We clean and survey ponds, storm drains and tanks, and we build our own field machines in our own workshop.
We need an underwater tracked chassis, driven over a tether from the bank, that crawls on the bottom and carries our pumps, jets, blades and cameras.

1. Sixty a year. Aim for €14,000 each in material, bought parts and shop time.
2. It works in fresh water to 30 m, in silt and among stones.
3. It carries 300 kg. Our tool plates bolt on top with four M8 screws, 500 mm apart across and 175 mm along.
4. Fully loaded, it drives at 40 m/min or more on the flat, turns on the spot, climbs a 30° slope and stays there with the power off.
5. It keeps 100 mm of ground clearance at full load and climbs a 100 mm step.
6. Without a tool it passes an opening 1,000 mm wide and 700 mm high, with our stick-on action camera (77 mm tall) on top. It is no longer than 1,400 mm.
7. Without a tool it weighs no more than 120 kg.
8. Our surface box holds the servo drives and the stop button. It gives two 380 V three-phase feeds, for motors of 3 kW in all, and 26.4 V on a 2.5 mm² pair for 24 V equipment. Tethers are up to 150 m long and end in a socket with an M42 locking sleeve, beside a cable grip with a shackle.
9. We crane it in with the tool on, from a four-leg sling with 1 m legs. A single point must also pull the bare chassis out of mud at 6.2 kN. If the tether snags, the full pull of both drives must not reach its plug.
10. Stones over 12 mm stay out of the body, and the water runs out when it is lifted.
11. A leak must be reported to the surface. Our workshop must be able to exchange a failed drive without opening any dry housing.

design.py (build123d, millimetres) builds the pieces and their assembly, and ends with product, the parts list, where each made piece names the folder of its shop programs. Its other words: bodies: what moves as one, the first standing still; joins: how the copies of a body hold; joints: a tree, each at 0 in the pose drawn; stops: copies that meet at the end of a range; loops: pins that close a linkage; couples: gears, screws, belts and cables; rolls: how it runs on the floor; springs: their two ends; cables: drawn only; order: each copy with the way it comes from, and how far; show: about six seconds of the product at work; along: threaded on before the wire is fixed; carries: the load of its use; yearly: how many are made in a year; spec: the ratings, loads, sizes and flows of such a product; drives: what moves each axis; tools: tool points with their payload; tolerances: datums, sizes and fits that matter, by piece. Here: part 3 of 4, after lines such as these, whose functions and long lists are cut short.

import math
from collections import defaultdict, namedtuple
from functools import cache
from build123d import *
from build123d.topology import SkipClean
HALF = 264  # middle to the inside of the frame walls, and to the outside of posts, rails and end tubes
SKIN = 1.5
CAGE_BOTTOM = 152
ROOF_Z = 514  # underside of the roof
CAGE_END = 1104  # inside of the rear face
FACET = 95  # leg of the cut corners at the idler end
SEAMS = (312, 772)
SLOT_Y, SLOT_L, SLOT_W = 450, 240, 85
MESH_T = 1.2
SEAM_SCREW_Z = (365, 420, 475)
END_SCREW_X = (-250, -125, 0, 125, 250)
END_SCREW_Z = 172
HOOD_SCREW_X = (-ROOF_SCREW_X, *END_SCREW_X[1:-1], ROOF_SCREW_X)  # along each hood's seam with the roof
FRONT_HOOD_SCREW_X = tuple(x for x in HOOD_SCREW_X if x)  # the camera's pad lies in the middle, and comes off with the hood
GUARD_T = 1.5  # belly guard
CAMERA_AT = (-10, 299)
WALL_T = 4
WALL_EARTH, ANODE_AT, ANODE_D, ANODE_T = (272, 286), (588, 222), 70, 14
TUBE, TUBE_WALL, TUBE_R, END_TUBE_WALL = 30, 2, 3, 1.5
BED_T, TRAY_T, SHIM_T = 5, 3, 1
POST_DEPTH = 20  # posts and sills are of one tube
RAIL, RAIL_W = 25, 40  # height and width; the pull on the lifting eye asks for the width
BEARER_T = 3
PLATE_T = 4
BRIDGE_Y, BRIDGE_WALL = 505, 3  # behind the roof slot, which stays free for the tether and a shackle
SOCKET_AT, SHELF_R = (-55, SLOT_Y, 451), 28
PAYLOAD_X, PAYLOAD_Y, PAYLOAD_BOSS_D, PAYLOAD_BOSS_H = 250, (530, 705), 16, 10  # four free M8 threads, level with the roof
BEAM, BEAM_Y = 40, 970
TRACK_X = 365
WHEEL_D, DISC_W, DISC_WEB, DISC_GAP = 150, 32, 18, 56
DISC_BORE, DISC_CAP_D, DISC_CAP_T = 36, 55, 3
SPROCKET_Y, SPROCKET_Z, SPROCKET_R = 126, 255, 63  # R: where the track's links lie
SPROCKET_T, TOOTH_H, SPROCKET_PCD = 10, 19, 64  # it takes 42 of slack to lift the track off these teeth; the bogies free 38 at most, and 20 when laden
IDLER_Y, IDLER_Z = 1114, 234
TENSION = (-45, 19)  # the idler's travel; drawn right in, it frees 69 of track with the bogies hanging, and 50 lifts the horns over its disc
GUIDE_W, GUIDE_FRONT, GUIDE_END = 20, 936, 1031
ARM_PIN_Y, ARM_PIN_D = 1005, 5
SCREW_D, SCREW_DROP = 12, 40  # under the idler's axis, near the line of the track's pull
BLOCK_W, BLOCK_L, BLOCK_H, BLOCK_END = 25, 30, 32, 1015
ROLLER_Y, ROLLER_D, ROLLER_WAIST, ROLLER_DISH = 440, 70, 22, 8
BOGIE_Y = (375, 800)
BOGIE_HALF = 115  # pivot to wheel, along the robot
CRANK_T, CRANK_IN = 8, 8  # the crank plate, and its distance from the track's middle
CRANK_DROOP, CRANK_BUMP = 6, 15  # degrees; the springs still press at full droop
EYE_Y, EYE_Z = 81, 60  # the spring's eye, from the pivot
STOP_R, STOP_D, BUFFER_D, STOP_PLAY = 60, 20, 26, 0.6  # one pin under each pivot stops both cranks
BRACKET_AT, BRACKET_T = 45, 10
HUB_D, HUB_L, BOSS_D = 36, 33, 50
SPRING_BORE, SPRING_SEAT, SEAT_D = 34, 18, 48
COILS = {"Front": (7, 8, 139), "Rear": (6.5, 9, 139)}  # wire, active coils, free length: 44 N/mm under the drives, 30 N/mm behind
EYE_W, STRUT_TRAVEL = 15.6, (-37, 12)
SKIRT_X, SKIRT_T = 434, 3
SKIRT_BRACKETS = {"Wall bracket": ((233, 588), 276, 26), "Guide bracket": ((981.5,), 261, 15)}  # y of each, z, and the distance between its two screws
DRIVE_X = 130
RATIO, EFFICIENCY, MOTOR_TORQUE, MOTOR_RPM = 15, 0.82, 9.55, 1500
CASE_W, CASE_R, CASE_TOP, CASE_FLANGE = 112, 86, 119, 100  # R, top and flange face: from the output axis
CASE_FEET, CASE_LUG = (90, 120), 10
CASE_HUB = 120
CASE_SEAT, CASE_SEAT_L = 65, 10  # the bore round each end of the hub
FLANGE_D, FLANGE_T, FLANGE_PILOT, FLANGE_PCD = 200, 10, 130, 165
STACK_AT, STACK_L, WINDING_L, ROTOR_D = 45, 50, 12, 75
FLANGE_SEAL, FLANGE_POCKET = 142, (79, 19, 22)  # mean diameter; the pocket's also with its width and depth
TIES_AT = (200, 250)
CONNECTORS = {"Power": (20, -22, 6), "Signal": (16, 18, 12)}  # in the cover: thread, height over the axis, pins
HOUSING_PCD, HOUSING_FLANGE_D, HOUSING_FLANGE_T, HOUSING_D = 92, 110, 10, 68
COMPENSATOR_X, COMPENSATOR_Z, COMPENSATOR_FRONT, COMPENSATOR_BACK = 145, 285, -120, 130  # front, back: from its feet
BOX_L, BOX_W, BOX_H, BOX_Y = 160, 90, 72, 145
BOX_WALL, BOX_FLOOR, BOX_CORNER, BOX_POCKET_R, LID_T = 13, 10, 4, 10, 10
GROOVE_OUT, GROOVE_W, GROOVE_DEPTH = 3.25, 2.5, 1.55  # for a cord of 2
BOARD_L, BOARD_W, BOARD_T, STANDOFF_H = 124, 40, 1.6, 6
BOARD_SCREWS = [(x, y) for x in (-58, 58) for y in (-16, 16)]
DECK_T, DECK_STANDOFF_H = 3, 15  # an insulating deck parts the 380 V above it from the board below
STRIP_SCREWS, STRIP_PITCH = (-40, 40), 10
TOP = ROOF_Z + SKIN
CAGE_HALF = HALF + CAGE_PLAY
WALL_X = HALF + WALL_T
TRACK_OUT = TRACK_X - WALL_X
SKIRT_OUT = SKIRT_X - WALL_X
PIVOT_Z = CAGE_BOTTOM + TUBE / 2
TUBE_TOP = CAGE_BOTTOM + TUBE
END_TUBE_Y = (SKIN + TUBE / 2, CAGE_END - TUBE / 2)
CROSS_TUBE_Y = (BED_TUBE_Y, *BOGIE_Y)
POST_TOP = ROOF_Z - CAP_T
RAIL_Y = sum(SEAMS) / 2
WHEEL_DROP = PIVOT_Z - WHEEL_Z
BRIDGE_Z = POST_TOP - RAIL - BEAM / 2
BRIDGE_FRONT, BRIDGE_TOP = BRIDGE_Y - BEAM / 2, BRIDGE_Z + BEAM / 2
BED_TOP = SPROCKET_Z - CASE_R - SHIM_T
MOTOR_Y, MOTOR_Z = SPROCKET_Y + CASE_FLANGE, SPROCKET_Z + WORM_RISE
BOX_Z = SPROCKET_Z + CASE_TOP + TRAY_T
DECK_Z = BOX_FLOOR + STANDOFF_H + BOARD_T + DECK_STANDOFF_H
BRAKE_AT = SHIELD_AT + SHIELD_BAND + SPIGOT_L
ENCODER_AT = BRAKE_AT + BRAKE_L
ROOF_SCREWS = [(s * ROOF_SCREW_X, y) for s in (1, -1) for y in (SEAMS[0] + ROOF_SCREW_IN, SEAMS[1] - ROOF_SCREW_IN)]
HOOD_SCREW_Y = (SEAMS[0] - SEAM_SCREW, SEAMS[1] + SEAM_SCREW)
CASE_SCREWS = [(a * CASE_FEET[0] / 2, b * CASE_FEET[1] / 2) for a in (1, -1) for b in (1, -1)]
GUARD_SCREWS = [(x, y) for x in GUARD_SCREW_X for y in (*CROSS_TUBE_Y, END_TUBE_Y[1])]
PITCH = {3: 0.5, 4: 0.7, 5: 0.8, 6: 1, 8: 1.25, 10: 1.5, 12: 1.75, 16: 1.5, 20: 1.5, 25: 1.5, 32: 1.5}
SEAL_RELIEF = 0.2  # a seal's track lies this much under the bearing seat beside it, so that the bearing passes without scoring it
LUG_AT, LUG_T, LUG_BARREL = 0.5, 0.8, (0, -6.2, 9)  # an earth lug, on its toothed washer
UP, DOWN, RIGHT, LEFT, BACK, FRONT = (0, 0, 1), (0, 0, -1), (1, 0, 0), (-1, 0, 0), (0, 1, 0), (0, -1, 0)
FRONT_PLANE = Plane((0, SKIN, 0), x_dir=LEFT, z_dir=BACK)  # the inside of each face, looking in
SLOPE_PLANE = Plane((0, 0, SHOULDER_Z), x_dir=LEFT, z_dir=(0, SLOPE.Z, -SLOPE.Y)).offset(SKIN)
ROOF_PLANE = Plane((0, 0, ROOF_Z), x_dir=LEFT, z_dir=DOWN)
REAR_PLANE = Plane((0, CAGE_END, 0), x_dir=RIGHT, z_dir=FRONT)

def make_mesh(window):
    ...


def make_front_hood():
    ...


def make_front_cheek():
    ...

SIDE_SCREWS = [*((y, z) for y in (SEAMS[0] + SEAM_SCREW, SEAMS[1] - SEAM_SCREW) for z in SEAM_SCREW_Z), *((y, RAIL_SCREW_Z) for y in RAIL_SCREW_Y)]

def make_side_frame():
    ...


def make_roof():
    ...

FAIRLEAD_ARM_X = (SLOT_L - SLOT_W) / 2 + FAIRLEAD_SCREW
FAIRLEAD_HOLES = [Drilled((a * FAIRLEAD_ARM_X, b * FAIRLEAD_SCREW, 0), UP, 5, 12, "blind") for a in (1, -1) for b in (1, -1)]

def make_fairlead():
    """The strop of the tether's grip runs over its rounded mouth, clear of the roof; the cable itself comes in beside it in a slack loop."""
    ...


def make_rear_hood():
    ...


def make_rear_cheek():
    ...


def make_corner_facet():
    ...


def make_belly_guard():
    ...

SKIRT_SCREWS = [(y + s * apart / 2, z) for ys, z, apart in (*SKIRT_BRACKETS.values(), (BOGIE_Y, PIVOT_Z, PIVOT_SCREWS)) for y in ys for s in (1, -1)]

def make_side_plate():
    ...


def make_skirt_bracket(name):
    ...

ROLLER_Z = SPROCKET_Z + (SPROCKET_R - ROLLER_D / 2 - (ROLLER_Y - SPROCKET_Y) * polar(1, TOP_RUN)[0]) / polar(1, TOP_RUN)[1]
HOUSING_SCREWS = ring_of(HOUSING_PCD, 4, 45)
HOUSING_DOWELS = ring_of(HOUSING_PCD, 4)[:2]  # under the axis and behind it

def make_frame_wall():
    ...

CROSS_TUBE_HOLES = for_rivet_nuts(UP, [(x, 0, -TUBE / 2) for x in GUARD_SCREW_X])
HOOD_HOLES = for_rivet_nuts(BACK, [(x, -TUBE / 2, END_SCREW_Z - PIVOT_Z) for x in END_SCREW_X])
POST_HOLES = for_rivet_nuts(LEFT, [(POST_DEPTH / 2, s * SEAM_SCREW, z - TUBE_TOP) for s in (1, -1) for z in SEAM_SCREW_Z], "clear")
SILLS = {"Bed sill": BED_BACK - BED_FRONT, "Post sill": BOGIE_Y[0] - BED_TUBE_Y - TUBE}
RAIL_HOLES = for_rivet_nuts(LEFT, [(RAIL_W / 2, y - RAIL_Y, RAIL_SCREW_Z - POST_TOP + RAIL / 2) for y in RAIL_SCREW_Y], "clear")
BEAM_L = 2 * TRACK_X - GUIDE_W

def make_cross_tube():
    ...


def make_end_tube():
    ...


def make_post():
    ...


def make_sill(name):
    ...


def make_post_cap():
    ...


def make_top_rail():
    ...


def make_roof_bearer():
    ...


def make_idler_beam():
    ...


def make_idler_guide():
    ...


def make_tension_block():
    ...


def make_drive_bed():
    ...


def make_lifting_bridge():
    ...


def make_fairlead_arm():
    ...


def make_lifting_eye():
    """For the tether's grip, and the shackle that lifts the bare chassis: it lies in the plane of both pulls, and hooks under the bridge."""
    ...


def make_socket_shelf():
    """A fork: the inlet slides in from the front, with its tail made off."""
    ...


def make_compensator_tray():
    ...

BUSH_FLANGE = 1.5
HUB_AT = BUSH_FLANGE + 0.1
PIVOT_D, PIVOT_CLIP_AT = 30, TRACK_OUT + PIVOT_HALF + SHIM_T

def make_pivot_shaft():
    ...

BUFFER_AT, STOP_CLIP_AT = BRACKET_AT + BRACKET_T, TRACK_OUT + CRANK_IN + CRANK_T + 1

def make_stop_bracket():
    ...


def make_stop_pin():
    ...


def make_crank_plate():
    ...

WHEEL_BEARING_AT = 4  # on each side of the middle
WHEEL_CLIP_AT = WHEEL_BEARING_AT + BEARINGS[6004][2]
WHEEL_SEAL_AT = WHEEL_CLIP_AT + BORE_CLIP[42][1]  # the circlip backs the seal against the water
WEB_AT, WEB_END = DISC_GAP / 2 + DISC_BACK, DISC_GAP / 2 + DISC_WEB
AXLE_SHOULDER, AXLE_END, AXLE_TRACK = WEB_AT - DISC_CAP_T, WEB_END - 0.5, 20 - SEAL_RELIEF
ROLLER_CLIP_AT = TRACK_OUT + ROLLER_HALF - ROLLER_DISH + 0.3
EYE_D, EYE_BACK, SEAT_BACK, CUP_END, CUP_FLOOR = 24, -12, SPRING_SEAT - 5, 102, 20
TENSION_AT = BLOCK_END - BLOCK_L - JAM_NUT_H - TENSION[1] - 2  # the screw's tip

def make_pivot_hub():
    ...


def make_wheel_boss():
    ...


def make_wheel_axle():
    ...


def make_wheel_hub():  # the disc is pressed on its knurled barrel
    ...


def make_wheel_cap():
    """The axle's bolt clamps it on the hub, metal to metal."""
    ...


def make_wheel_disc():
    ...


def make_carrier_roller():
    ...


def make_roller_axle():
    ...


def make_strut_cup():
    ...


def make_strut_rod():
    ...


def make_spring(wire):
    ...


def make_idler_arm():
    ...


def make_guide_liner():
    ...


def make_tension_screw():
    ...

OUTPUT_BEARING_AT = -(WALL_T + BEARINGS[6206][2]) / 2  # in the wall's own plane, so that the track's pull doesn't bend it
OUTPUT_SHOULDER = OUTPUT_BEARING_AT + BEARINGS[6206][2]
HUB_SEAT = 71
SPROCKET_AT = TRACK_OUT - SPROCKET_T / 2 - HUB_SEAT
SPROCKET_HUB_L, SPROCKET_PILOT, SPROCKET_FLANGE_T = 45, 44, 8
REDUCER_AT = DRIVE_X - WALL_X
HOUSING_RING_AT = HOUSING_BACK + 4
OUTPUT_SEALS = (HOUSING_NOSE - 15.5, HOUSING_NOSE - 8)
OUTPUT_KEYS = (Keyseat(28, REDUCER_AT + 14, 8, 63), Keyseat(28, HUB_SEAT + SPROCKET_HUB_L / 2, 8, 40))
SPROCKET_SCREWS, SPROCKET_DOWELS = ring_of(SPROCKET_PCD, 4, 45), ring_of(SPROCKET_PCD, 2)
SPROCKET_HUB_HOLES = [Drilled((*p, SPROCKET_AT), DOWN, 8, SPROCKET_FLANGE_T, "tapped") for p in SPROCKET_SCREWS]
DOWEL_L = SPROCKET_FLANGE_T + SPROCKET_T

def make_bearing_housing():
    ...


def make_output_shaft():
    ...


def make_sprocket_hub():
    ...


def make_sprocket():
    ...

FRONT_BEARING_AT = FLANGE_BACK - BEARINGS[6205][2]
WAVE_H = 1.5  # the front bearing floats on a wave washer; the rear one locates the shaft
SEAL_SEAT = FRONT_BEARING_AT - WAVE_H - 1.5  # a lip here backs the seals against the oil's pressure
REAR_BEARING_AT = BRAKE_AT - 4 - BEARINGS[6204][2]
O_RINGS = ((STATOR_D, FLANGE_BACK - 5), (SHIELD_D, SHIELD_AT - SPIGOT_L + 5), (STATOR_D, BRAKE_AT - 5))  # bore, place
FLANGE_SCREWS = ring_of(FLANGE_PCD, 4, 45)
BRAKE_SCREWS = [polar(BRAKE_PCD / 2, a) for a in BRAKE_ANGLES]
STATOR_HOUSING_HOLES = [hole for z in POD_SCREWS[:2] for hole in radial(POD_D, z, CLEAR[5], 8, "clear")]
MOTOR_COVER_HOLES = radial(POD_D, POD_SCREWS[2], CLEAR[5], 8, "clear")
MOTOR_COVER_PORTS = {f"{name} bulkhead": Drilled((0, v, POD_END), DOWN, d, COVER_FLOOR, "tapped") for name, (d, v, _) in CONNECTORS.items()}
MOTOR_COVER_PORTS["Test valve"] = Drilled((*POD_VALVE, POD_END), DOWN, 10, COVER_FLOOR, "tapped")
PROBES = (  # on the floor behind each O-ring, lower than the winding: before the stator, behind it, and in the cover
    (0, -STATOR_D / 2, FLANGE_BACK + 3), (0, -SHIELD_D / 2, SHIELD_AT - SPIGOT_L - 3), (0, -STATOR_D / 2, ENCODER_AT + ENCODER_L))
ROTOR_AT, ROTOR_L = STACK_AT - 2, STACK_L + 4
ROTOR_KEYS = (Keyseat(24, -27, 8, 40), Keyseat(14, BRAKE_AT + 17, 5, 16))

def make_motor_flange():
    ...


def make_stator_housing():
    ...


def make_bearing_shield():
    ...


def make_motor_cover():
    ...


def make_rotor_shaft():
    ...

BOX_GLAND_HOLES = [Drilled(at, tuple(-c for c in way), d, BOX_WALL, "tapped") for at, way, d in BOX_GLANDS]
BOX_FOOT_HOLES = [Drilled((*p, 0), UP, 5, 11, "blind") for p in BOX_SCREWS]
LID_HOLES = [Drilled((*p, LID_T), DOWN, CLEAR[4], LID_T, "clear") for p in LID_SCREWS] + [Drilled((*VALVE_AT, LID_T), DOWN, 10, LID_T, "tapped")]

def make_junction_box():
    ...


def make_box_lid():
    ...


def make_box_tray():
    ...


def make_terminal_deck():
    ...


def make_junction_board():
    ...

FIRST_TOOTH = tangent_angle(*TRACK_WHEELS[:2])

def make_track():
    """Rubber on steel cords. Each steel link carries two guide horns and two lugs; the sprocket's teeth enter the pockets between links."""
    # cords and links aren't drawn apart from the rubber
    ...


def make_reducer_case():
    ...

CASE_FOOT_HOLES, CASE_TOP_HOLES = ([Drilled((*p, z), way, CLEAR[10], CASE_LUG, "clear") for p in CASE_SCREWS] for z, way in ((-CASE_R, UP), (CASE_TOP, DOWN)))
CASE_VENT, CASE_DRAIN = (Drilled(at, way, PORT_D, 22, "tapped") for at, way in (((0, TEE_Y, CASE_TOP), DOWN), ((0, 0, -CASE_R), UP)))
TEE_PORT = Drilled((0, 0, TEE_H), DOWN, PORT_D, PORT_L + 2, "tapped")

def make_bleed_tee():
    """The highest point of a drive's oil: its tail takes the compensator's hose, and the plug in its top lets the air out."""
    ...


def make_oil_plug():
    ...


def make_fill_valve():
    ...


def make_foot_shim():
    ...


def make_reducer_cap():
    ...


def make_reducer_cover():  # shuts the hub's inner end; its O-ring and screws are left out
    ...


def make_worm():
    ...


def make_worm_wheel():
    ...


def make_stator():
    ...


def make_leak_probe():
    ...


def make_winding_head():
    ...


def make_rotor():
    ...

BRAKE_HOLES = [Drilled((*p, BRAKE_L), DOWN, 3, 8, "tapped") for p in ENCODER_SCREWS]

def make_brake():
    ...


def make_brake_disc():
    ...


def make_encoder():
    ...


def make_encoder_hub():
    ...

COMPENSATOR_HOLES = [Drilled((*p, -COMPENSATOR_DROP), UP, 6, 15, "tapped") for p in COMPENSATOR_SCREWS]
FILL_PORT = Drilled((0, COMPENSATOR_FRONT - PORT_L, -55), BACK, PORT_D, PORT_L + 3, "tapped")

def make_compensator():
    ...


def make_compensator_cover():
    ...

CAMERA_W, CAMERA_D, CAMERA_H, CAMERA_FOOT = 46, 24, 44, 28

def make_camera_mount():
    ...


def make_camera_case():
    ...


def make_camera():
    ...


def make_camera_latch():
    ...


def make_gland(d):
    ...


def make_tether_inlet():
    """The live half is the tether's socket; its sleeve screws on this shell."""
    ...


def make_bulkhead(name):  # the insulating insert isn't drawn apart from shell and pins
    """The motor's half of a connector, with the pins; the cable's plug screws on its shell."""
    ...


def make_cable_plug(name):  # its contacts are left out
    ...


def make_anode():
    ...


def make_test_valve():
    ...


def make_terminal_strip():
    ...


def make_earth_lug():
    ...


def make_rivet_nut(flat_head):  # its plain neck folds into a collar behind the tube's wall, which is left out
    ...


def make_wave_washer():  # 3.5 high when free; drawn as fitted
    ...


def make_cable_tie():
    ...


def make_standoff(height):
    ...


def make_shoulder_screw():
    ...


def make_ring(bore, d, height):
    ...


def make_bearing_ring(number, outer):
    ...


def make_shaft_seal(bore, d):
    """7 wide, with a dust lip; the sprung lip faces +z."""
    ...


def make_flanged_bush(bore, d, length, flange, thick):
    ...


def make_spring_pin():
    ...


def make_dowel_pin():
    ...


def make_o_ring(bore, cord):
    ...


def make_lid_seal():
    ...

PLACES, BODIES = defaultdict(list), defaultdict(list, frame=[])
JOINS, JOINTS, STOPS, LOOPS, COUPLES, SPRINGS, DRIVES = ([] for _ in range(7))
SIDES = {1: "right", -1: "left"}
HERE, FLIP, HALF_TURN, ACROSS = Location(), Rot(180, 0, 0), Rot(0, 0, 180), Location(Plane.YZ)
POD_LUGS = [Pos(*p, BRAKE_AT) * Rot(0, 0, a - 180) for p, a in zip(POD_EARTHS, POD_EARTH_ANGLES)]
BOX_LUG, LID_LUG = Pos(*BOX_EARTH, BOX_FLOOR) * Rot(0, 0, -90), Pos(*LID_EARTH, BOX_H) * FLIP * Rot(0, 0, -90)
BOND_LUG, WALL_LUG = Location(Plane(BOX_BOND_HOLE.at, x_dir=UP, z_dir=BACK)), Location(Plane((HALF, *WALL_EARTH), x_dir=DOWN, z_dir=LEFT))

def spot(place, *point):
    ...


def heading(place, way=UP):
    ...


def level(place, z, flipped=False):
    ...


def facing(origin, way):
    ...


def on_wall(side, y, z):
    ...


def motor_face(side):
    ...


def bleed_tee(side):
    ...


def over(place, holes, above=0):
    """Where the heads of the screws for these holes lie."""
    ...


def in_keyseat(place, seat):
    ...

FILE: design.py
def copy_of(name, place, body="frame"):
    PLACES[name].append(Location(place))
    BODIES[body].append(f"{name}-{len(PLACES[name])}")
    return BODIES[body][-1]


def hinge(name, on, place, **more):
    JOINTS.append({"name": name, "type": "hinge", "on": on, "moves": name, "at": spot(place), "axis": RIGHT, **more})


class Bench:
    """The steps that put together the robot, or a group that is built aside."""

    def __init__(self, name=""):
        self.name, self.steps = name, []

    def put(self, copies, way=UP, travel=60, path=None):
        self.steps.append({"put": copies, **({"path": path} if path else {"from": way, "travel": travel})})

    def fit(self, name, *places, body="frame", way=None, travel=60, path=None, **joined):
        """Puts in copies of a piece, from their own +z unless a way is given; weld=[...], press=[...] and the like name what holds them."""
        copies, by_way = [copy_of(name, place, body) for place in places], defaultdict(list)
        for copy, place in zip(copies, places):
            by_way[tuple(way or heading(place))].append(copy)
            JOINS.extend([copy, other, kind] for kind, others in joined.items() for other in others)
        for each_way, together in by_way.items():
            self.put(together, each_way, travel, path)
        return copies

    def take(self, group, way=UP, travel=60, path=None):
        self.steps.append({"group": group.name, "steps": group.steps})
        self.put(["@" + group.name], way, travel, path)

    def earth(self, place, travel, length=6):
        """The washer's teeth bite the masked metal under the lug."""
        for name, z in (("Lock washer", 0), ("Earth lug", LUG_AT), (f"Button screw M4x{length}", LUG_AT + LUG_T)):
            self.fit(name, level(place, z), travel=travel)

    def bond(self, place, holes):
        """Screws on toothed washers, which cut the anodising and carry the earth across a motor's joint."""
        self.fit("Lock washer M5", *over(place, holes))
        self.fit("Button screw M5x12", *over(place, holes, 0.6))

    def bolt_reducer(self, case, holes, under_washer):
        """The lock nuts go into their pockets from the side."""
        for hole, place in zip(holes, over(case, holes)):
            self.fit("Lock nut M10", level(place, -CASE_LUG, True), way=(math.copysign(1, hole.at[0]), 0, 0), travel=30)
        self.fit("Washer M10", *over(case, holes, under_washer))
        self.fit("Hexagon bolt M10x35", *over(case, holes, under_washer + 2))

    def press_bearing(self, number, place, way, travel, shaft, turning, fixed):
        rings = [copy_of(f"Bearing {number} inner ring", place, turning), copy_of(f"Bearing {number} outer ring", place, fixed)]
        JOINS.append([rings[0], shaft, "press"])
        self.put(rings, way, travel)
        return rings[1]


def weld_pivot(bench, s, y, wall):
    pivot, place = Bench(f"{SIDES[s]} pivot {y} with stop"), on_wall(s, y, PIVOT_Z) * Rot(0, 0, 90 - 90 * s)
    shaft = pivot.fit("Pivot shaft", place)
    bracket = pivot.fit("Stop bracket", level(place, BRACKET_AT), travel=140, weld=shaft)
    pin = pivot.fit("Stop pin", place * Pos(STOP_R, 0, 0), weld=bracket)
    bench.take(pivot, (s, 0, 0))
    JOINS.append([*shaft, wall, "weld"])
    return pin

def weld_frame(bench):
    """MIG welded in a jig, drilled with the cage's panels as templates, coated, waxed inside, and given its rivet nuts; 316 takes 309L wire."""
    walls = bench.fit("Frame wall", Pos(HALF, 0, 0))
    tubes = bench.fit("Cross tube", *[Pos(0, y, PIVOT_Z) for y in CROSS_TUBE_Y], way=LEFT)
    walls += bench.fit("Frame wall", Pos(-WALL_X, 0, 0), way=LEFT, weld=tubes)
    JOINS.extend([walls[0], tube, "weld"] for tube in tubes)
    sill = lambda name, s, tube: bench.fit(name, Pos(s * (HALF - POST_DEPTH / 2), CROSS_TUBE_Y[tube] - (TUBE + SILLS[name]) / 2, PIVOT_Z), way=DOWN, weld=[walls[s < 0], tubes[tube]])[0]
    bed_sills, post_sills = [sill("Bed sill", s, 0) for s in SIDES], {s: [sill("Post sill", s, tube) for tube in (1, 2)] for s in SIDES}
    JOINS.extend([post_sills[s][0], tubes[0], "weld"] for s in SIDES)
    bed = bench.fit("Drive bed", Pos(0, 0, BED_TOP - BED_T), travel=160, weld=bed_sills + tubes[:1])
    ends = bench.fit("End tube", Pos(0, END_TUBE_Y[0], PIVOT_Z), way=FRONT, weld=bed + bed_sills)
    ends += bench.fit("End tube", Pos(0, END_TUBE_Y[1], PIVOT_Z) * HALF_TURN, way=BACK, weld=walls)
    bench.fit("Compensator tray", *[Pos(s * COMPENSATOR_X, BOGIE_Y[1], TUBE_TOP) for s in SIDES], weld=tubes[2:])
    beam = bench.fit("Idler beam", Pos(0, BEAM_Y, IDLER_Z), way=RIGHT, travel=BEAM_L, weld=walls)
    posts, rails, pins = [], [], {}
    for s, wall in zip(SIDES, walls):
        outward = HERE if s > 0 else HALF_TURN
        guide = bench.fit("Idler guide", Pos(s * TRACK_X, GUIDE_FRONT, IDLER_Z), way=(s, 0, 0), weld=beam)
        bench.fit("Tension block", Pos(s * TRACK_X, BLOCK_END - BLOCK_L / 2, IDLER_Z - (BEAM + BLOCK_H) / 2), way=DOWN, weld=guide)
        for (name, (ys, z, _)), foot in zip(SKIRT_BRACKETS.items(), ([wall], guide)):
            bench.fit(name, *[Pos(s * SKIRT_X, y, z) * outward for y in ys], way=(s, 0, 0), weld=foot)
        for y, under in zip(SEAMS, post_sills[s]):
            posts += bench.fit("Post", Pos(s * (HALF - POST_DEPTH / 2), y, TUBE_TOP) * outward, travel=140, weld=[wall, under])
        rails += bench.fit("Top rail", Pos(s * (HALF - RAIL_W / 2), RAIL_Y, POST_TOP - RAIL / 2) * outward, weld=posts[-2:])
        bench.fit("Payload boss", *[Pos(s * PAYLOAD_X, y, POST_TOP) for y in PAYLOAD_Y], weld=rails[-1:])
        pins |= {(s, y): weld_pivot(bench, s, y, wall) for y in BOGIE_Y}
    bridge = bench.fit("Lifting bridge", Pos(0, BRIDGE_Y, BRIDGE_Z), way=DOWN, weld=rails)
    bench.fit("Lifting eye", HERE, way=FRONT, weld=bridge)
    bench.fit("Socket shelf", Pos(SOCKET_AT), way=FRONT, weld=bridge)
    bench.fit("Fairlead arm", *[Pos(s * FAIRLEAD_ARM_X, SLOT_Y, BRIDGE_TOP - TUBE / 2) for s in SIDES], way=FRONT, weld=bridge)
    inward = (HERE, HALF_TURN)
    caps = [bench.fit("Post cap", Pos(*p, POST_TOP) * inward[k % 2], weld=[posts[k], rails[k // 2]])[0] for k, p in enumerate(ROOF_SCREWS)]
    for y, turn, pair in zip(SEAMS, inward, (caps[::2], caps[1::2])):
        bench.fit("Roof bearer", Pos(0, y, ROOF_Z - BEARER_T / 2) * turn, weld=pair)
    for nut, members, holes in (
        ("Rivet nut", tubes + ends[1:], CROSS_TUBE_HOLES), ("Rivet nut", ends, HOOD_HOLES), ("Flat rivet nut", posts, POST_HOLES), ("Flat rivet nut", rails, RAIL_HOLES),
    ):
        for member in members:
            name, number = member.split("-")
            bench.fit(nut, *over(PLACES[name][int(number) - 1], holes), travel=20, crimp=[member])
    return pins


def fit_fairlead(bench):
    place = Pos(0, SLOT_Y, BRIDGE_TOP)
    bench.fit("Fairlead", place)
    bench.fit("Button screw M5x12", *over(place, FAIRLEAD_HOLES, TUBE_WALL))


def build_motor(side, hub):
    rotor, out, back = f"{side} rotor", heading(hub, DOWN), heading(hub)
    motor, core, frame, end, cover = (Bench(f"{side} {name}") for name in ("motor", "rotor with bearings", "stator in housing", "shield with O-rings", "cover with probe and bulkheads"))
    (shaft,) = core.fit("Rotor shaft", hub, body=rotor)
    magnets = core.fit("Rotor", level(hub, ROTOR_AT), body=rotor, travel=240, glue=[shaft])
    core.press_bearing(6205, level(hub, FRONT_BEARING_AT), out, 90, shaft, rotor, "frame")
    core.press_bearing(6204, level(hub, REAR_BEARING_AT), back, 100, shaft, rotor, "frame")
    housing = frame.fit("Stator housing", hub)
    stator = [copy_of("Stator", level(hub, STACK_AT)), *(copy_of("Winding head", level(hub, z)) for z in (STACK_AT - WINDING_L, STACK_AT + STACK_L))]
    frame.put(stator, out, 150)
    for group, at, way, floor in zip((frame, frame, cover), PROBES, (out, back, out), (housing, housing, cover.fit("Motor cover", hub))):
        group.fit("Leak probe", hub * Pos(at), way=way, travel=110, glue=floor)
    end.fit("Bearing shield", hub)
    for (d, z), way in zip(O_RINGS[1:], (out, back)):
        end.fit(f"O-ring {d - 5}", level(hub, z), way=way)
    flange = motor.fit("Motor flange", hub)
    motor.fit("O-ring 123", level(hub, O_RINGS[0][1]))
    motor.fit("Wave washer", level(hub, FRONT_BEARING_AT - WAVE_H))
    motor.take(core, back, 100)
    for z in (SEAL_SEAT, SEAL_SEAT - 7):  # two seals with grease between them
        motor.fit("Rotor seal", level(hub, z, True), travel=80, press=flange)
    motor.take(frame, back, 280)
    motor.take(end, back, 130)
    JOINS.append([stator[0], *housing, "glue"])
    motor.bond(hub, STATOR_HOUSING_HOLES)
    for lug in POD_LUGS:
        motor.earth(hub * lug, 30)
    motor.fit("Key 5x16", in_keyseat(hub, ROTOR_KEYS[1]), body=rotor, press=[shaft])
    motor.put([copy_of("Brake", level(hub, BRAKE_AT)), copy_of("Brake disc", level(hub, BRAKE_AT), rotor)], back, 90)
    motor.fit("Cap screw M5x60", *[hub * Pos(*p, ENCODER_AT) for p in BRAKE_SCREWS], travel=70)
    encoder = [copy_of("Encoder", level(hub, ENCODER_AT)), copy_of("Encoder hub", level(hub, ENCODER_AT), rotor)]
    JOINS.append([encoder[1], shaft, "clamp"])  # by the hub's own ring, once U, V and W are set to the magnets with direct current in the winding
    motor.put(encoder, back)
    motor.fit("Cap screw M3x6", *over(level(hub, BRAKE_AT), BRAKE_HOLES, 1))
    for name, hole in MOTOR_COVER_PORTS.items():  # screwed into the loose cover, while the bulkheads' pigtails are free to turn
        cover.fit(name, *over(hub, [hole]))
    motor.take(cover, back, 140)  # the pigtails are joined with the cover held off, and coil round the encoder; the coils are left out
    motor.bond(hub, MOTOR_COVER_HOLES)
    motor.fit(f"O-ring {FLANGE_SEAL - 2}", level(hub, GROOVE_DEPTH - 1, True))
    motor.fit("Key 8x40", in_keyseat(hub, ROTOR_KEYS[0]), body=rotor, press=[shaft])
    hinge(rotor, "frame", hub, axis=back)
    return motor, [stator[0], *magnets]


def fit_drive(bench, s):
    side = SIDES[s]
    turning, case, wall = f"{side} sprocket", Pos(s * DRIVE_X, SPROCKET_Y, SPROCKET_Z), on_wall(s, SPROCKET_Y, SPROCKET_Z)
    hub = motor_face(s)
    clocked, out, inward = wall * Rot(0, 0, 90 + s * FIRST_TOOTH), (s, 0, 0), (-s, 0, 0)
    hinge(turning, "frame", level(wall, TRACK_OUT))
    motor, parts = build_motor(side, hub)
    drive, output, core = (Bench(f"{side} {name}") for name in ("gear motor", "output unit", "output shaft with bearing"))
    worm, wheel = copy_of("Worm", hub, f"{side} rotor"), copy_of("Worm wheel", level(clocked, REDUCER_AT), turning)
    covers = copy_of("Reducer cap", level(hub, 1 - CASE_FLANGE - CASE_R)), copy_of("Reducer cover", level(wall, REDUCER_AT - CASE_HUB / 2, True))
    drive.put([copy_of("Reducer case", case), *covers, worm, wheel])
    drive.take(motor, BACK, 70)
    drive.fit("Cap screw M10x20", *[hub * Pos(*p, FLANGE_T) for p in FLANGE_SCREWS])
    bench.take(drive, path=[(0, 0, 16), (0, -600, 0)])
    tied = [copy_of("Cable tie", Pos(s * DRIVE_X, MOTOR_Y + at, MOTOR_Z) * (HERE if s > 0 else HALF_TURN)) for at in TIES_AT]
    JOINS.extend([tie, f"Motor cover-{len(PLACES['Motor cover'])}", "tie"] for tie in tied)
    bench.steps.append({"put": tied, "in_place": "tied"})
    (shaft,) = core.fit("Output shaft", clocked, body=turning)
    ring = core.press_bearing(6206, level(wall, OUTPUT_BEARING_AT), inward, 260, shaft, turning, "frame")
    core.fit("Circlip 30", level(wall, OUTPUT_BEARING_AT, True), body=turning, travel=250)
    flange = wall * Rot(0, 0, 45 - 45 * s)
    housing = output.fit("Bearing housing", flange)
    output.take(core, out, 230)
    JOINS.append([ring, *housing, "press"])
    output.fit("Bore circlip 62", level(wall, OUTPUT_SHOULDER), travel=130)
    output.fit(f"O-ring {CASE_SEAT - 3}", level(wall, HOUSING_RING_AT, True), travel=100)
    for place in (level(wall, OUTPUT_SEALS[0] + 7, True), level(wall, OUTPUT_SEALS[1])):  # one faces the oil, one the water, with grease between them
        output.fit("Output outer seal", place, way=out, travel=130, press=housing)
    for seat in OUTPUT_KEYS:
        output.fit(f"Key 8x{seat.length}", in_keyseat(clocked, seat), body=turning, press=[shaft])
    bench.take(output, out, 220)
    bench.fit("Dowel pin", *[flange * Pos(*p, HOUSING_FLANGE_T - DOWEL_L) for p in HOUSING_DOWELS], travel=130, press=[*housing, f"Frame wall-{1 + (s < 0)}"])
    bench.fit("Washer M8", *[wall * Pos(*p, HOUSING_FLANGE_T) for p in HOUSING_SCREWS], travel=120)
    bench.fit("Cap screw M8x30", *[wall * Pos(*p, HOUSING_FLANGE_T + 1.6) for p in HOUSING_SCREWS], travel=120)
    for u, v in HOUSING_SCREWS:
        bench.fit("Lock nut M8", wall * Pos(u, v, -WALL_T) * FLIP, path=[(-s * 20, 0, 0), *([(0, 0, -16), (0, -240, 0)] if s * u > 0 else [(0, 0, 280)])])
    for x, y in CASE_SCREWS:  # only now, with the reducer on the housing's pilot, is the gap under each foot gauged and filled
        bench.fit("Foot shim", case * Pos(x, y, -CASE_R - SHIM_T) * (HERE if x > 0 else HALF_TURN), way=(math.copysign(1, x), 0, 0), travel=30)
    bench.bolt_reducer(case, CASE_FOOT_HOLES, SHIM_T + BED_T)
    bench.fit("Oil plug", *over(case, [CASE_DRAIN]))
    toothed, seat = Bench(f"{side} sprocket on hub"), level(clocked, HUB_SEAT)
    carrier = toothed.fit("Sprocket hub", seat, body=turning)
    (sprocket,) = toothed.fit("Sprocket", level(seat, SPROCKET_AT), body=turning)
    toothed.fit("Dowel pin", *[seat * Pos(*p, SPROCKET_AT - SPROCKET_FLANGE_T) for p in SPROCKET_DOWELS], body=turning, press=[*carrier, sprocket])
    toothed.fit("Washer M8", *over(seat, SPROCKET_HUB_HOLES, SPROCKET_T), body=turning)
    toothed.fit("Cap screw M8x20", *over(seat, SPROCKET_HUB_HOLES, SPROCKET_T + 1.6), body=turning)
    bench.take(toothed, out)
    bench.fit("Hub washer", level(clocked, HUB_SEAT + SPROCKET_HUB_L), body=turning)
    bench.fit("Hexagon bolt M10x20", level(clocked, HUB_SEAT + SPROCKET_HUB_L + 3), body=turning)
    COUPLES.append({"follows": f"{side} rotor", "drive": turning, "ratio": RATIO, "between": [worm, wheel], "unit": True})
    rated = round(MOTOR_TORQUE * RATIO * EFFICIENCY)
    DRIVES.append({"joint": turning, "by": parts, "rated": rated, "peak": round(2.5 * rated), "speed": MOTOR_RPM * 6 / RATIO, "brake": True})
    return sprocket


def fit_wheel(bench, name, arm, boss, hub):
    """A live axle in two bearings, with a disc on each end; the boss is packed full of grease."""
    core, ends, discs = Bench(f"{name} axle"), (hub, hub * FLIP), []
    (axle,) = core.fit("Wheel axle", hub, body=name)
    for end in ends:
        core.press_bearing(6004, level(end, WHEEL_BEARING_AT), heading(end), 60, axle, name, arm)
    bench.take(core, heading(hub), 80)
    bench.fit("Bore circlip 42", *[level(end, WHEEL_CLIP_AT) for end in ends], body=arm)
    bench.fit("Wheel seal 42", *[level(end, WHEEL_SEAL_AT) for end in ends], body=arm, press=[boss])
    for k, end in enumerate(ends, 1):
        half = Bench(f"{name} disc {k} on hub")
        discs += half.fit("Wheel disc", level(end, DISC_GAP / 2), body=name, press=half.fit("Wheel hub", end, body=name))
        bench.take(half, heading(end))
    bench.fit("Wheel cap", *[level(end, WEB_END) for end in ends], body=name)
    bench.fit("Hexagon bolt M8x16", *[level(end, WEB_END + DISC_CAP_T) for end in ends], body=name)
    hinge(name, arm, hub)
    return discs


def fit_bogie(bench, s, y, name, coil, pin):
    pivot, bogie, strut, wheels, eyes, arms = Pos(s * TRACK_X, y, PIVOT_Z), Bench(name), Bench(f"{name} strut"), {}, [], []
    stop = on_wall(s, y, PIVOT_Z - STOP_R)
    buffer = bench.fit("Stop buffer", level(stop, BUFFER_AT), travel=80, press=pin)
    bench.fit(f"Circlip {STOP_D}", level(stop, STOP_CLIP_AT))
    for end, turn, swing in (("front", HERE, [-CRANK_BUMP, CRANK_DROOP]), ("rear", HALF_TURN, [-CRANK_DROOP, CRANK_BUMP])):
        arm, base, crank = f"{name} {end} crank", pivot * turn, Bench(f"{name} {end} arm")
        hub, across = base * Pos(0, -BOGIE_HALF, -WHEEL_DROP) * ACROSS, base * ACROSS
        plate = crank.fit("Crank plate", base, body=arm)
        eye = crank.fit("Pivot hub", level(across, HUB_AT), body=arm, weld=plate)
        (boss,) = crank.fit("Wheel boss", hub, body=arm, weld=plate)
        crank.fit("Pivot bush", level(across, HUB_AT + HUB_L), level(across, HUB_AT, True), body=arm, press=eye)
        hinge(arm, "frame", pivot, range=swing)
        STOPS.extend({"joint": arm, "at": at, "between": plate + buffer} for at in swing)
        wheels[f"{name} {end} wheel"] = fit_wheel(crank, f"{name} {end} wheel", arm, boss, hub)
        eyes.append(base * Location(Plane((0, -EYE_Y, EYE_Z), x_dir=RIGHT, z_dir=BACK)))
        arms.append((arm, crank, heading(across)))
    cup_body, rod_body = f"{name} strut cup", f"{name} strut rod"
    cup = strut.fit("Strut cup", eyes[0], body=cup_body)
    strut.fit("Strut bush", level(eyes[0], CUP_END), body=cup_body, press=cup)
    (spring,) = strut.fit(f"{coil} spring", level(eyes[0], SPRING_SEAT), travel=100)
    strut.fit("Strut rod", eyes[1], body=rod_body, way=BACK, travel=100)
    bogie.take(strut)
    for (arm, crank, way), eye in zip(arms, eyes):
        bogie.take(crank, way, 100)
        bogie.fit("Shoulder screw", eye * facing((CRANK_IN, 0, 0), LEFT), body=arm)
        bogie.fit("Jam nut M10", eye * facing((CRANK_IN + CRANK_T, 0, 0), RIGHT), body=arm, travel=20)
    bench.take(bogie, (s, 0, 0), 160)  # with the strut held to its fitted length in a spring clamp
    bench.fit("Pivot shim", level(on_wall(s, y, PIVOT_Z), PIVOT_CLIP_AT - SHIM_T))
    bench.fit("Circlip 25", level(on_wall(s, y, PIVOT_Z), PIVOT_CLIP_AT))
    hinge(cup_body, arms[0][0], eyes[0], range=[-CRANK_DROOP, CRANK_BUMP])
    JOINTS.append({"name": rod_body, "type": "slide", "on": cup_body, "moves": rod_body, "at": spot(eyes[0], 0, 0, CUP_END), "axis": BACK, "range": STRUT_TRAVEL})
    LOOPS.append({"between": [rod_body, arms[1][0]], "at": spot(eyes[1]), "axis": RIGHT})
    SPRINGS.append({"copy": spring, "from": [cup_body, spot(eyes[0], 0, 0, SPRING_SEAT)], "to": [rod_body, spot(eyes[1], 0, 0, SPRING_SEAT)]})
    return wheels


def fit_idler(bench, s):
    side, number = SIDES[s], list(SIDES).index(s) + 1
    push_body, jam_body, arm_body = (f"{side} {name}" for name in ("tension nut", "jam nut", "tensioner"))
    idler, block, centre = Bench(f"{side} idler with arm"), f"Tension block-{number}", Pos(s * TRACK_X, IDLER_Y, IDLER_Z)
    line = Location(Plane((s * TRACK_X, 0, IDLER_Z - SCREW_DROP), x_dir=RIGHT, z_dir=BACK))
    bench.fit("Guide liner", Pos(s * TRACK_X, GUIDE_FRONT, IDLER_Z), way=BACK, travel=120)
    arm = idler.fit("Idler arm", centre, body=arm_body)
    (boss,) = idler.fit("Wheel boss", centre * ACROSS, body=arm_body, weld=arm)
    idler.fit("Tension screw", level(line, TENSION_AT), body=arm_body, way=DOWN, weld=arm)
    push_nut = idler.fit("Tension nut", level(line, BLOCK_END), body=push_body, way=FRONT, travel=80)
    discs = fit_wheel(idler, f"{side} idler", arm_body, boss, centre * ACROSS)
    bench.take(idler, BACK, 160)
    pin = bench.fit("Spring pin", level(on_wall(s, ARM_PIN_Y, IDLER_Z), TRACK_OUT - GUIDE_W / 2), travel=30, press=[f"Idler guide-{number}"])
    jam_nut = bench.fit("Jam nut M12", level(line, BLOCK_END - BLOCK_L, True), body=jam_body, travel=40)
    wound_off = {body: round(-360 * travel / PITCH[SCREW_D]) for body, travel in zip((push_body, jam_body), TENSION)}
    JOINTS.append({
        "name": arm_body, "type": "slide", "on": "frame", "moves": arm_body, "at": [s * TRACK_X, GUIDE_END, IDLER_Z], "axis": BACK, "range": TENSION,
        "after": wound_off, "holds_by": [*push_nut, block]})
    for body, nut, face in ((push_body, push_nut, BLOCK_END), (jam_body, jam_nut, BLOCK_END - BLOCK_L)):
        JOINTS.append({
            "name": body, "type": "screw", "on": arm_body, "moves": body, "at": spot(line, 0, 0, face), "axis": BACK, "pitch": PITCH[SCREW_D],
            "range": sorted((0, wound_off[body])), "holds_by": [*nut, block]})
    STOPS.extend({"joint": arm_body, "at": at, "between": arm + pin} for at in TENSION)
    return {f"{side} idler": discs}


def fit_side(bench, s, pins):
    side, seat = SIDES[s], on_wall(s, ROLLER_Y, ROLLER_Z)
    sprocket, wheels = fit_drive(bench, s), fit_idler(bench, s)
    for y, name, coil in zip(BOGIE_Y, ("first bogie", "second bogie"), COILS):
        wheels |= fit_bogie(bench, s, y, f"{side} {name}", coil, pins[s, y])
    carrier = Bench(f"{side} roller on axle")
    carrier.fit("Roller axle", seat)
    roller = carrier.fit("Carrier roller", level(seat, TRACK_OUT), body=f"{side} roller", travel=130)
    carrier.fit("Circlip 14", level(seat, ROLLER_CLIP_AT))
    bench.take(carrier, UP, 100)
    bench.fit("Cap screw M8x16", level(seat, -WALL_T, True), travel=25)
    hinge(f"{side} roller", "frame", level(seat, TRACK_OUT))
    track = copy_of("Track", Pos(s * TRACK_X, 0, 0))
    bench.steps.append({"put": [track], "in_place": "wound"})  # endless: hooked over the sprocket and levered over the idler, which the jam nut has drawn right in
    for name, discs in (wheels | {f"{side} roller": roller}).items():
        COUPLES.append({"follows": name, "drive": f"{side} sprocket", "between": [discs[0], sprocket], "belt": track})
    bench.fit("Side plate", Pos(s * (SKIRT_X + SKIRT_T / 2) - SKIRT_T / 2, 0, 0), way=(s, 0, 0))
    bench.fit("Button screw M5x12", *[level(on_wall(s, *p), SKIRT_OUT + SKIRT_T) for p in SKIRT_SCREWS])


def fit_anode(bench, s):
    """On a masked pad of the wall; the earth straps lead its protection on to box and motors."""
    place = level(on_wall(s, *ANODE_AT), -WALL_T, True)
    bench.fit("Anode", place)
    bench.fit("Cap screw M8x30", level(place, ANODE_T))
    bench.fit("Lock nut M8", on_wall(s, *ANODE_AT), travel=30)


def fit_compensator(bench, s):
    place = Pos(s * COMPENSATOR_X, BOGIE_Y[1], COMPENSATOR_Z)
    unit = [copy_of("Compensator", place), copy_of("Compensator cover", place)]
    JOINS.append([*unit, "press"])  # a spigot, held in by the unit's own screws
    bench.put(unit, path=[(0, 0, 90), (0, 480, 0)])
    bench.fit("Cap screw M6x16", *over(place, COMPENSATOR_HOLES, TRAY_T))
    bench.fit("Fill valve", *over(place, [FILL_PORT]))


def fill_oil(bench, s):
    """The drive went in dry. With the hose on, oil is pumped in at the compensator's valve until it runs from the tee without bubbles; the tee is plugged,
    and pumping goes on to 0.3 bar: the compensator is then half full, with room for warm oil. The plug under the reducer drains it, and shows any water."""
    bench.fit("Bleed tee", bleed_tee(s))
    bench.fit("Oil plug", *over(bleed_tee(s), [TEE_PORT]))


def fit_junction_box(bench):
    """Each cable comes with its gland on and its plugs crimped, which pass the gland's hole end first. All are plugged on the open board; then the deck goes in."""
    box, base = Bench("junction box"), Pos(0, BOX_Y, BOX_Z)
    board, deck, strip, lid = level(base, BOX_FLOOR + STANDOFF_H), level(base, DECK_Z), Bench("deck with terminals"), Bench("lid with earth lead")
    box.fit("Junction box", base)
    box.fit("Box tray", base, way=DOWN)
    box.fit("Button screw M5x12", *over(base, BOX_FOOT_HOLES, TRAY_T))
    box.earth(base * BOX_LUG, 80)
    box.fit("Standoff", *[board * Pos(*p, -STANDOFF_H) for p in BOARD_SCREWS], travel=80)
    box.fit("Junction board", board, travel=80)
    box.fit("Deck standoff", *[board * Pos(*p, BOARD_T) for p in BOARD_SCREWS], travel=80)
    box.earth(base * BOND_LUG, 30, 10)
    for hole in BOX_GLAND_HOLES:
        box.fit(f"Gland M{hole.d}", *over(base, [hole]))
    bench.take(box, UP, 160)
    for s in SIDES:
        bench.bolt_reducer(Pos(s * DRIVE_X, SPROCKET_Y, SPROCKET_Z), [hole for hole in CASE_TOP_HOLES if s * hole.at[0] > 0], TRAY_T)
        for name in CONNECTORS:
            bench.fit(f"{name} plug", *over(motor_face(s), [MOTOR_COVER_PORTS[f"{name} bulkhead"]]), travel=30)
    bench.earth(WALL_LUG, 20)  # both of the strap's lugs are potted in sealant once the bond is measured
    bench.fit("Tether inlet", Pos(SOCKET_AT), path=[(0, -90, 0), (0, 0, 100)])
    bench.fit("Socket nut", level(Pos(SOCKET_AT), -PLATE_T, True), path=[(0, 0, -16), (0, -90, 0), (0, 0, 140)])
    strip.fit("Terminal deck", deck)
    strip.fit("Terminal strip", level(deck, DECK_T))
    strip.fit("Cap screw M3x12", *[deck * Pos(x, 0, DECK_T + 5) for x in STRIP_SCREWS])
    strip.fit("Nut M3", *[deck * Pos(x, 0, 0) * FLIP for x in STRIP_SCREWS])
    bench.take(strip, UP, 80)
    bench.fit("Cap screw M3x6", *[deck * Pos(*p, DECK_T) for p in BOARD_SCREWS], travel=80)
    bench.fit("Lid seal", level(base, BOX_H - GROOVE_DEPTH + 1))
    lid.fit("Box lid", level(base, BOX_H))
    lid.earth(base * LID_LUG, 30)
    lid.fit("Test valve", *over(level(base, BOX_H), LID_HOLES[-1:]))
    bench.take(lid)
    bench.fit("Cap screw M4x20", *over(level(base, BOX_H), LID_HOLES[:-1]))


def fit_cage(bench):
    """Frames are TIG welded at their edges; meshes are spot welded behind them."""
    on_side = lambda s, x: Pos(s * x - (s < 0) * SKIN, 0, 0)
    behind_side = lambda s: Location(Plane.YZ.offset(s * CAGE_HALF - (s > 0) * MESH_T))
    screw_side = lambda s, places: bench.fit("Button screw M4x12", *[facing((s * (CAGE_HALF + SKIN), *p), (s, 0, 0)) for p in places])
    bench.fit("Belly guard", Pos(0, 0, CAGE_BOTTOM - GUARD_T), way=DOWN)
    bench.fit("Button screw M4x10", *[facing((*p, CAGE_BOTTOM - GUARD_T), DOWN) for p in GUARD_SCREWS])
    front, rear, roof = Bench("front cage"), Bench("rear cage"), Bench("roof with meshes")
    mirrored = Plane((0, CAGE_END - MESH_T, 0), x_dir=LEFT, z_dir=BACK)
    for group, name, meshes in (
        (front, "Front", (("Front", FRONT_PLANE, None), ("Slope", SLOPE_PLANE, None), ("Front top", ROOF_PLANE, None))),
        (rear, "Rear", (("Rear top", ROOF_PLANE, None), ("Rear", REAR_PLANE, None), ("Rear", mirrored, FRONT))),
    ):
        hood = group.fit(f"{name} hood", HERE)
        for mesh, plane, way in meshes:
            group.fit(f"{mesh} mesh", Location(plane), way=way, travel=20, weld=hood)
        for s in SIDES:
            side = Bench(f"{SIDES[s]} {name.lower()} cheek with mesh")
            cheek = side.fit(f"{name} cheek", on_side(s, CAGE_HALF))
            side.fit(f"{name} cheek mesh", behind_side(s), way=(-s, 0, 0), weld=cheek)
            group.take(side, (s, 0, 0))
            JOINS.append([*cheek, *hood, "weld"])
            if group is rear:
                middle, out = Vector(s * (CAGE_HALF + SKIN), CAGE_END + SKIN, TOP) - Vector(s, 1, 1) * FACET / 3, Vector(s, 1, 1)
                plane, corner = Plane(middle, x_dir=(1, -s, 0), z_dir=-out), Bench(f"{SIDES[s]} facet with mesh")
                facet = corner.fit("Corner facet", Location(plane), weld=hood + cheek)
                corner.fit("Facet mesh", Location(plane.offset(SKIN)), weld=facet)
                group.take(corner, heading(Location(plane), DOWN))
    for group, way, y, seam, row in zip((front, rear), (FRONT, BACK), (0, CAGE_END + SKIN), HOOD_SCREW_Y, (FRONT_HOOD_SCREW_X, HOOD_SCREW_X)):
        bench.take(group, way, 360)
        bench.fit("Button screw M4x10", *[facing((x, y, END_SCREW_Z), way) for x in END_SCREW_X], *[Pos(x, seam, TOP) for x in row])
        for s in SIDES:
            screw_side(s, [(seam, z) for z in SEAM_SCREW_Z])
    for s in SIDES:
        side = Bench(f"{SIDES[s]} side with mesh")
        side.fit("Side mesh", behind_side(s), way=(-s, 0, 0), weld=side.fit("Side frame", on_side(s, CAGE_HALF)))
        bench.take(side, path=[(s * 10, 0, 0), (0, 0, 240)])
        screw_side(s, SIDE_SCREWS)
    sheet = roof.fit("Roof", HERE)
    for name in ("Roof front mesh", "Roof rear mesh"):
        roof.fit(name, Location(ROOF_PLANE), weld=sheet)
    bench.take(roof)
    bench.fit("Button screw M8x10", *[Pos(*p, TOP) for p in ROOF_SCREWS])
    foot = Pos(*CAMERA_AT, TOP)
    camera = [copy_of("Camera mount", foot), *(copy_of(name, level(foot, CAMERA_FOOT)) for name in ("Camera case", "Camera", "Camera latch"))]
    JOINS.append([camera[0], "Front hood-1", "glue"])  # the mount's adhesive pad
    bench.put(camera)


def put_together():
    bench = Bench()
    pins = weld_frame(bench)
    fit_fairlead(bench)
    for s in SIDES:
        fit_anode(bench, s)
        fit_compensator(bench, s)
    for s in SIDES:
        fit_side(bench, s, pins)
    fit_junction_box(bench)
    for s in SIDES:
        fill_oil(bench, s)
    fit_cage(bench)
    return bench.steps


ORDER = put_together()

if __name__ == "__main__":
    assembly = Compound(children=[
        *[place * make_frame_wall() for place in PLACES["Frame wall"]],  # Frame wall
        *[place * make_cross_tube() for place in PLACES["Cross tube"]],  # Cross tube
        *[place * make_end_tube() for place in PLACES["End tube"]],  # End tube
        *[place * make_drive_bed() for place in PLACES["Drive bed"]],  # Drive bed

        *[place * make_compensator_tray() for place in PLACES["Compensator tray"]],  # Compensator tray
        *[place * make_idler_beam() for place in PLACES["Idler beam"]],  # Idler beam
        *[place * make_idler_guide() for place in PLACES["Idler guide"]],  # Idler guide
        *[place * make_tension_block() for place in PLACES["Tension block"]],  # Tension block
        *[place * make_guide_liner() for place in PLACES["Guide liner"]],  # Guide liner
        *[place * make_pivot_shaft() for place in PLACES["Pivot shaft"]],  # Pivot shaft
        *[place * make_stop_bracket() for place in PLACES["Stop bracket"]],  # Stop bracket
        *[place * make_stop_pin() for place in PLACES["Stop pin"]],  # Stop pin
        *[place * make_post() for place in PLACES["Post"]],  # Post
        *[place * make_post_cap() for place in PLACES["Post cap"]],  # Post cap
        *[place * make_top_rail() for place in PLACES["Top rail"]],  # Top rail
        *[place * make_lifting_bridge() for place in PLACES["Lifting bridge"]],  # Lifting bridge
        *[place * make_lifting_eye() for place in PLACES["Lifting eye"]],  # Lifting eye
        *[place * make_socket_shelf() for place in PLACES["Socket shelf"]],  # Socket shelf
        *[place * make_fairlead_arm() for place in PLACES["Fairlead arm"]],  # Fairlead arm
        *[place * make_fairlead() for place in PLACES["Fairlead"]],  # Fairlead
        *[place * make_roof_bearer() for place in PLACES["Roof bearer"]],  # Roof bearer
        *[place * make_front_hood() for place in PLACES["Front hood"]],  # Front hood
        *[place * make_front_cheek() for place in PLACES["Front cheek"]],  # Front cheek
        *[place * make_rear_hood() for place in PLACES["Rear hood"]],  # Rear hood
        *[place * make_rear_cheek() for place in PLACES["Rear cheek"]],  # Rear cheek
        *[place * make_corner_facet() for place in PLACES["Corner facet"]],  # Corner facet
        *[place * make_side_frame() for place in PLACES["Side frame"]],  # Side frame
        *[place * make_roof() for place in PLACES["Roof"]],  # Roof
        *[place * make_belly_guard() for place in PLACES["Belly guard"]],  # Belly guard
        *[place * make_side_plate() for place in PLACES["Side plate"]],  # Side plate
        *[place * make_skirt_bracket("Wall bracket") for place in PLACES["Wall bracket"]],  # Wall bracket
        *[place * make_skirt_bracket("Guide bracket") for place in PLACES["Guide bracket"]],  # Guide bracket
        *[place * make_crank_plate() for place in PLACES["Crank plate"]],  # Crank plate
        *[place * make_pivot_hub() for place in PLACES["Pivot hub"]],  # Pivot hub
        *[place * make_wheel_boss() for place in PLACES["Wheel boss"]],  # Wheel boss
        *[place * make_wheel_axle() for place in PLACES["Wheel axle"]],  # Wheel axle
        *[place * make_wheel_disc() for place in PLACES["Wheel disc"]],  # Wheel disc
        *[place * make_wheel_hub() for place in PLACES["Wheel hub"]],  # Wheel hub
        *[place * make_wheel_cap() for place in PLACES["Wheel cap"]],  # Wheel cap
        *[place * make_strut_cup() for place in PLACES["Strut cup"]],  # Strut cup
        *[place * make_strut_rod() for place in PLACES["Strut rod"]],  # Strut rod
        *[place * make_idler_arm() for place in PLACES["Idler arm"]],  # Idler arm
        *[place * make_tension_screw() for place in PLACES["Tension screw"]],  # Tension screw
        *[place * make_roller_axle() for place in PLACES["Roller axle"]],  # Roller axle
        *[place * make_carrier_roller() for place in PLACES["Carrier roller"]],  # Carrier roller
        *[place * make_motor_flange() for place in PLACES["Motor flange"]],  # Motor flange
        *[place * make_stator_housing() for place in PLACES["Stator housing"]],  # Stator housing
        *[place * make_bearing_shield() for place in PLACES["Bearing shield"]],  # Bearing shield
        *[place * make_motor_cover() for place in PLACES["Motor cover"]],  # Motor cover
        *[place * make_rotor_shaft() for place in PLACES["Rotor shaft"]],  # Rotor shaft
        *[place * make_bearing_housing() for place in PLACES["Bearing housing"]],  # Bearing housing
        *[place * make_output_shaft() for place in PLACES["Output shaft"]],  # Output shaft
        *[place * make_sprocket_hub() for place in PLACES["Sprocket hub"]],  # Sprocket hub
        *[place * make_sprocket() for place in PLACES["Sprocket"]],  # Sprocket
        *[place * make_junction_box() for place in PLACES["Junction box"]],  # Junction box
        *[place * make_box_lid() for place in PLACES["Box lid"]],  # Box lid
        *[place * make_box_tray() for place in PLACES["Box tray"]],  # Box tray
        *[place * make_junction_board() for place in PLACES["Junction board"]],  # Junction board
        *[place * make_terminal_deck() for place in PLACES["Terminal deck"]],  # Terminal deck
        *[place * make_sill("Bed sill") for place in PLACES["Bed sill"]],  # Bed sill
        *[place * make_sill("Post sill") for place in PLACES["Post sill"]],  # Post sill
        *[place * make_spring(COILS["Front"][0]) for place in PLACES["Front spring"]],  # Front spring
        *[place * make_spring(COILS["Rear"][0]) for place in PLACES["Rear spring"]],  # Rear spring
        *[place * make_mesh("front") for place in PLACES["Front mesh"]],  # Front mesh
        *[place * make_mesh("slope") for place in PLACES["Slope mesh"]],  # Slope mesh
        *[place * make_mesh("front top") for place in PLACES["Front top mesh"]],  # Front top mesh
        *[place * make_mesh("front cheek") for place in PLACES["Front cheek mesh"]],  # Front cheek mesh
        *[place * make_mesh("side") for place in PLACES["Side mesh"]],  # Side mesh
        *[place * make_mesh("roof front") for place in PLACES["Roof front mesh"]],  # Roof front mesh
        *[place * make_mesh("roof rear") for place in PLACES["Roof rear mesh"]],  # Roof rear mesh
        *[place * make_mesh("rear top") for place in PLACES["Rear top mesh"]],  # Rear top mesh
        *[place * make_mesh("rear cheek") for place in PLACES["Rear cheek mesh"]],  # Rear cheek mesh
        *[place * make_mesh("rear") for place in PLACES["Rear mesh"]],  # Rear mesh
        *[place * make_mesh("facet") for place in PLACES["Facet mesh"]],  # Facet mesh
        *[place * make_track() for place in PLACES["Track"]],  # Track
        *[place * make_reducer_case() for place in PLACES["Reducer case"]],  # Reducer case
        *[place * make_reducer_cap() for place in PLACES["Reducer cap"]],  # Reducer cap
        *[place * make_reducer_cover() for place in PLACES["Reducer cover"]],  # Reducer cover
        *[place * make_worm() for place in PLACES["Worm"]],  # Worm
        *[place * make_worm_wheel() for place in PLACES["Worm wheel"]],  # Worm wheel
        *[place * make_stator() for place in PLACES["Stator"]],  # Stator
        *[place * make_winding_head() for place in PLACES["Winding head"]],  # Winding head
        *[place * make_rotor() for place in PLACES["Rotor"]],  # Rotor
        *[place * make_brake() for place in PLACES["Brake"]],  # Brake
        *[place * make_brake_disc() for place in PLACES["Brake disc"]],  # Brake disc
        *[place * make_encoder() for place in PLACES["Encoder"]],  # Encoder
        *[place * make_encoder_hub() for place in PLACES["Encoder hub"]],  # Encoder hub
        *[place * make_compensator() for place in PLACES["Compensator"]],  # Compensator
        *[place * make_compensator_cover() for place in PLACES["Compensator cover"]],  # Compensator cover
        *[place * make_bleed_tee() for place in PLACES["Bleed tee"]],  # Bleed tee
        *[place * make_oil_plug() for place in PLACES["Oil plug"]],  # Oil plug
        *[place * make_fill_valve() for place in PLACES["Fill valve"]],  # Fill valve
        *[place * make_leak_probe() for place in PLACES["Leak probe"]],  # Leak probe
        *[place * make_bulkhead("Power") for place in PLACES["Power bulkhead"]],  # Power bulkhead
        *[place * make_bulkhead("Signal") for place in PLACES["Signal bulkhead"]],  # Signal bulkhead
        *[place * make_cable_plug("Power") for place in PLACES["Power plug"]],  # Power plug
        *[place * make_cable_plug("Signal") for place in PLACES["Signal plug"]],  # Signal plug
        *[place * make_camera_mount() for place in PLACES["Camera mount"]],  # Camera mount
        *[place * make_camera_case() for place in PLACES["Camera case"]],  # Camera case
        *[place * make_camera() for place in PLACES["Camera"]],  # Camera
        *[place * make_camera_latch() for place in PLACES["Camera latch"]],  # Camera latch
        *[place * make_tether_inlet() for place in PLACES["Tether inlet"]],  # Tether inlet
        *[place * make_anode() for place in PLACES["Anode"]],  # Anode
        *[place * make_ring(8, PAYLOAD_BOSS_D, PAYLOAD_BOSS_H) for place in PLACES["Payload boss"]],  # Payload boss
        *[place * make_spring_pin() for place in PLACES["Spring pin"]],  # Spring pin
        *[place * make_dowel_pin() for place in PLACES["Dowel pin"]],  # Dowel pin
        *[place * make_foot_shim() for place in PLACES["Foot shim"]],  # Foot shim
        *[place * make_test_valve() for place in PLACES["Test valve"]],  # Test valve
        *[place * make_terminal_strip() for place in PLACES["Terminal strip"]],  # Terminal strip
        *[place * make_standoff(STANDOFF_H) for place in PLACES["Standoff"]],  # Standoff
        *[place * make_standoff(DECK_STANDOFF_H) for place in PLACES["Deck standoff"]],  # Deck standoff
        *[place * make_earth_lug() for place in PLACES["Earth lug"]],  # Earth lug
        *[place * make_lid_seal() for place in PLACES["Lid seal"]],  # Lid seal
        *[place * make_shoulder_screw() for place in PLACES["Shoulder screw"]],  # Shoulder screw
        *[place * make_rivet_nut(False) for place in PLACES["Rivet nut"]],  # Rivet nut
        *[place * make_rivet_nut(True) for place in PLACES["Flat rivet nut"]],  # Flat rivet nut
        *[place * make_wave_washer() for place in PLACES["Wave washer"]],  # Wave washer
        *[place * make_cable_tie() for place in PLACES["Cable tie"]],  # Cable tie
        *[place * make_bearing_ring(6004, False) for place in PLACES["Bearing 6004 inner ring"]],  # Bearing 6004 inner ring
        *[place * make_bearing_ring(6004, True) for place in PLACES["Bearing 6004 outer ring"]],  # Bearing 6004 outer ring
        *[place * make_bearing_ring(6204, False) for place in PLACES["Bearing 6204 inner ring"]],  # Bearing 6204 inner ring
        *[place * make_bearing_ring(6204, True) for place in PLACES["Bearing 6204 outer ring"]],  # Bearing 6204 outer ring
        *[place * make_bearing_ring(6205, False) for place in PLACES["Bearing 6205 inner ring"]],  # Bearing 6205 inner ring
        *[place * make_bearing_ring(6205, True) for place in PLACES["Bearing 6205 outer ring"]],  # Bearing 6205 outer ring
        *[place * make_bearing_ring(6206, False) for place in PLACES["Bearing 6206 inner ring"]],  # Bearing 6206 inner ring
        *[place * make_bearing_ring(6206, True) for place in PLACES["Bearing 6206 outer ring"]],  # Bearing 6206 outer ring
        *[place * make_shaft_seal(25 - SEAL_RELIEF, 40) for place in PLACES["Rotor seal"]],  # Rotor seal
        *[place * make_shaft_seal(35, 62) for place in PLACES["Output outer seal"]],  # Output outer seal
        *[place * make_shaft_seal(AXLE_TRACK, 42) for place in PLACES["Wheel seal 42"]],  # Wheel seal 42
        *[place * make_o_ring(140, 2) for place in PLACES["O-ring 140"]],  # O-ring 140
        *[place * make_o_ring(123, 3) for place in PLACES["O-ring 123"]],  # O-ring 123
        *[place * make_o_ring(119, 3) for place in PLACES["O-ring 119"]],  # O-ring 119
        *[place * make_o_ring(62, 2) for place in PLACES["O-ring 62"]],  # O-ring 62
        *[place * make_flanged_bush(25, 28, 16.5, 35, BUSH_FLANGE) for place in PLACES["Pivot bush"]],  # Pivot bush
        *[place * make_flanged_bush(12, 14, 15, 20, 1) for place in PLACES["Strut bush"]],  # Strut bush
        *[place * make_ring(STOP_D - 0.5, BUFFER_D, STOP_CLIP_AT - BUFFER_AT) for place in PLACES["Stop buffer"]],  # Stop buffer
        *[place * make_gland(16) for place in PLACES["Gland M16"]],  # Gland M16
        *[place * make_gland(20) for place in PLACES["Gland M20"]],  # Gland M20
        *[place * make_gland(25) for place in PLACES["Gland M25"]],  # Gland M25
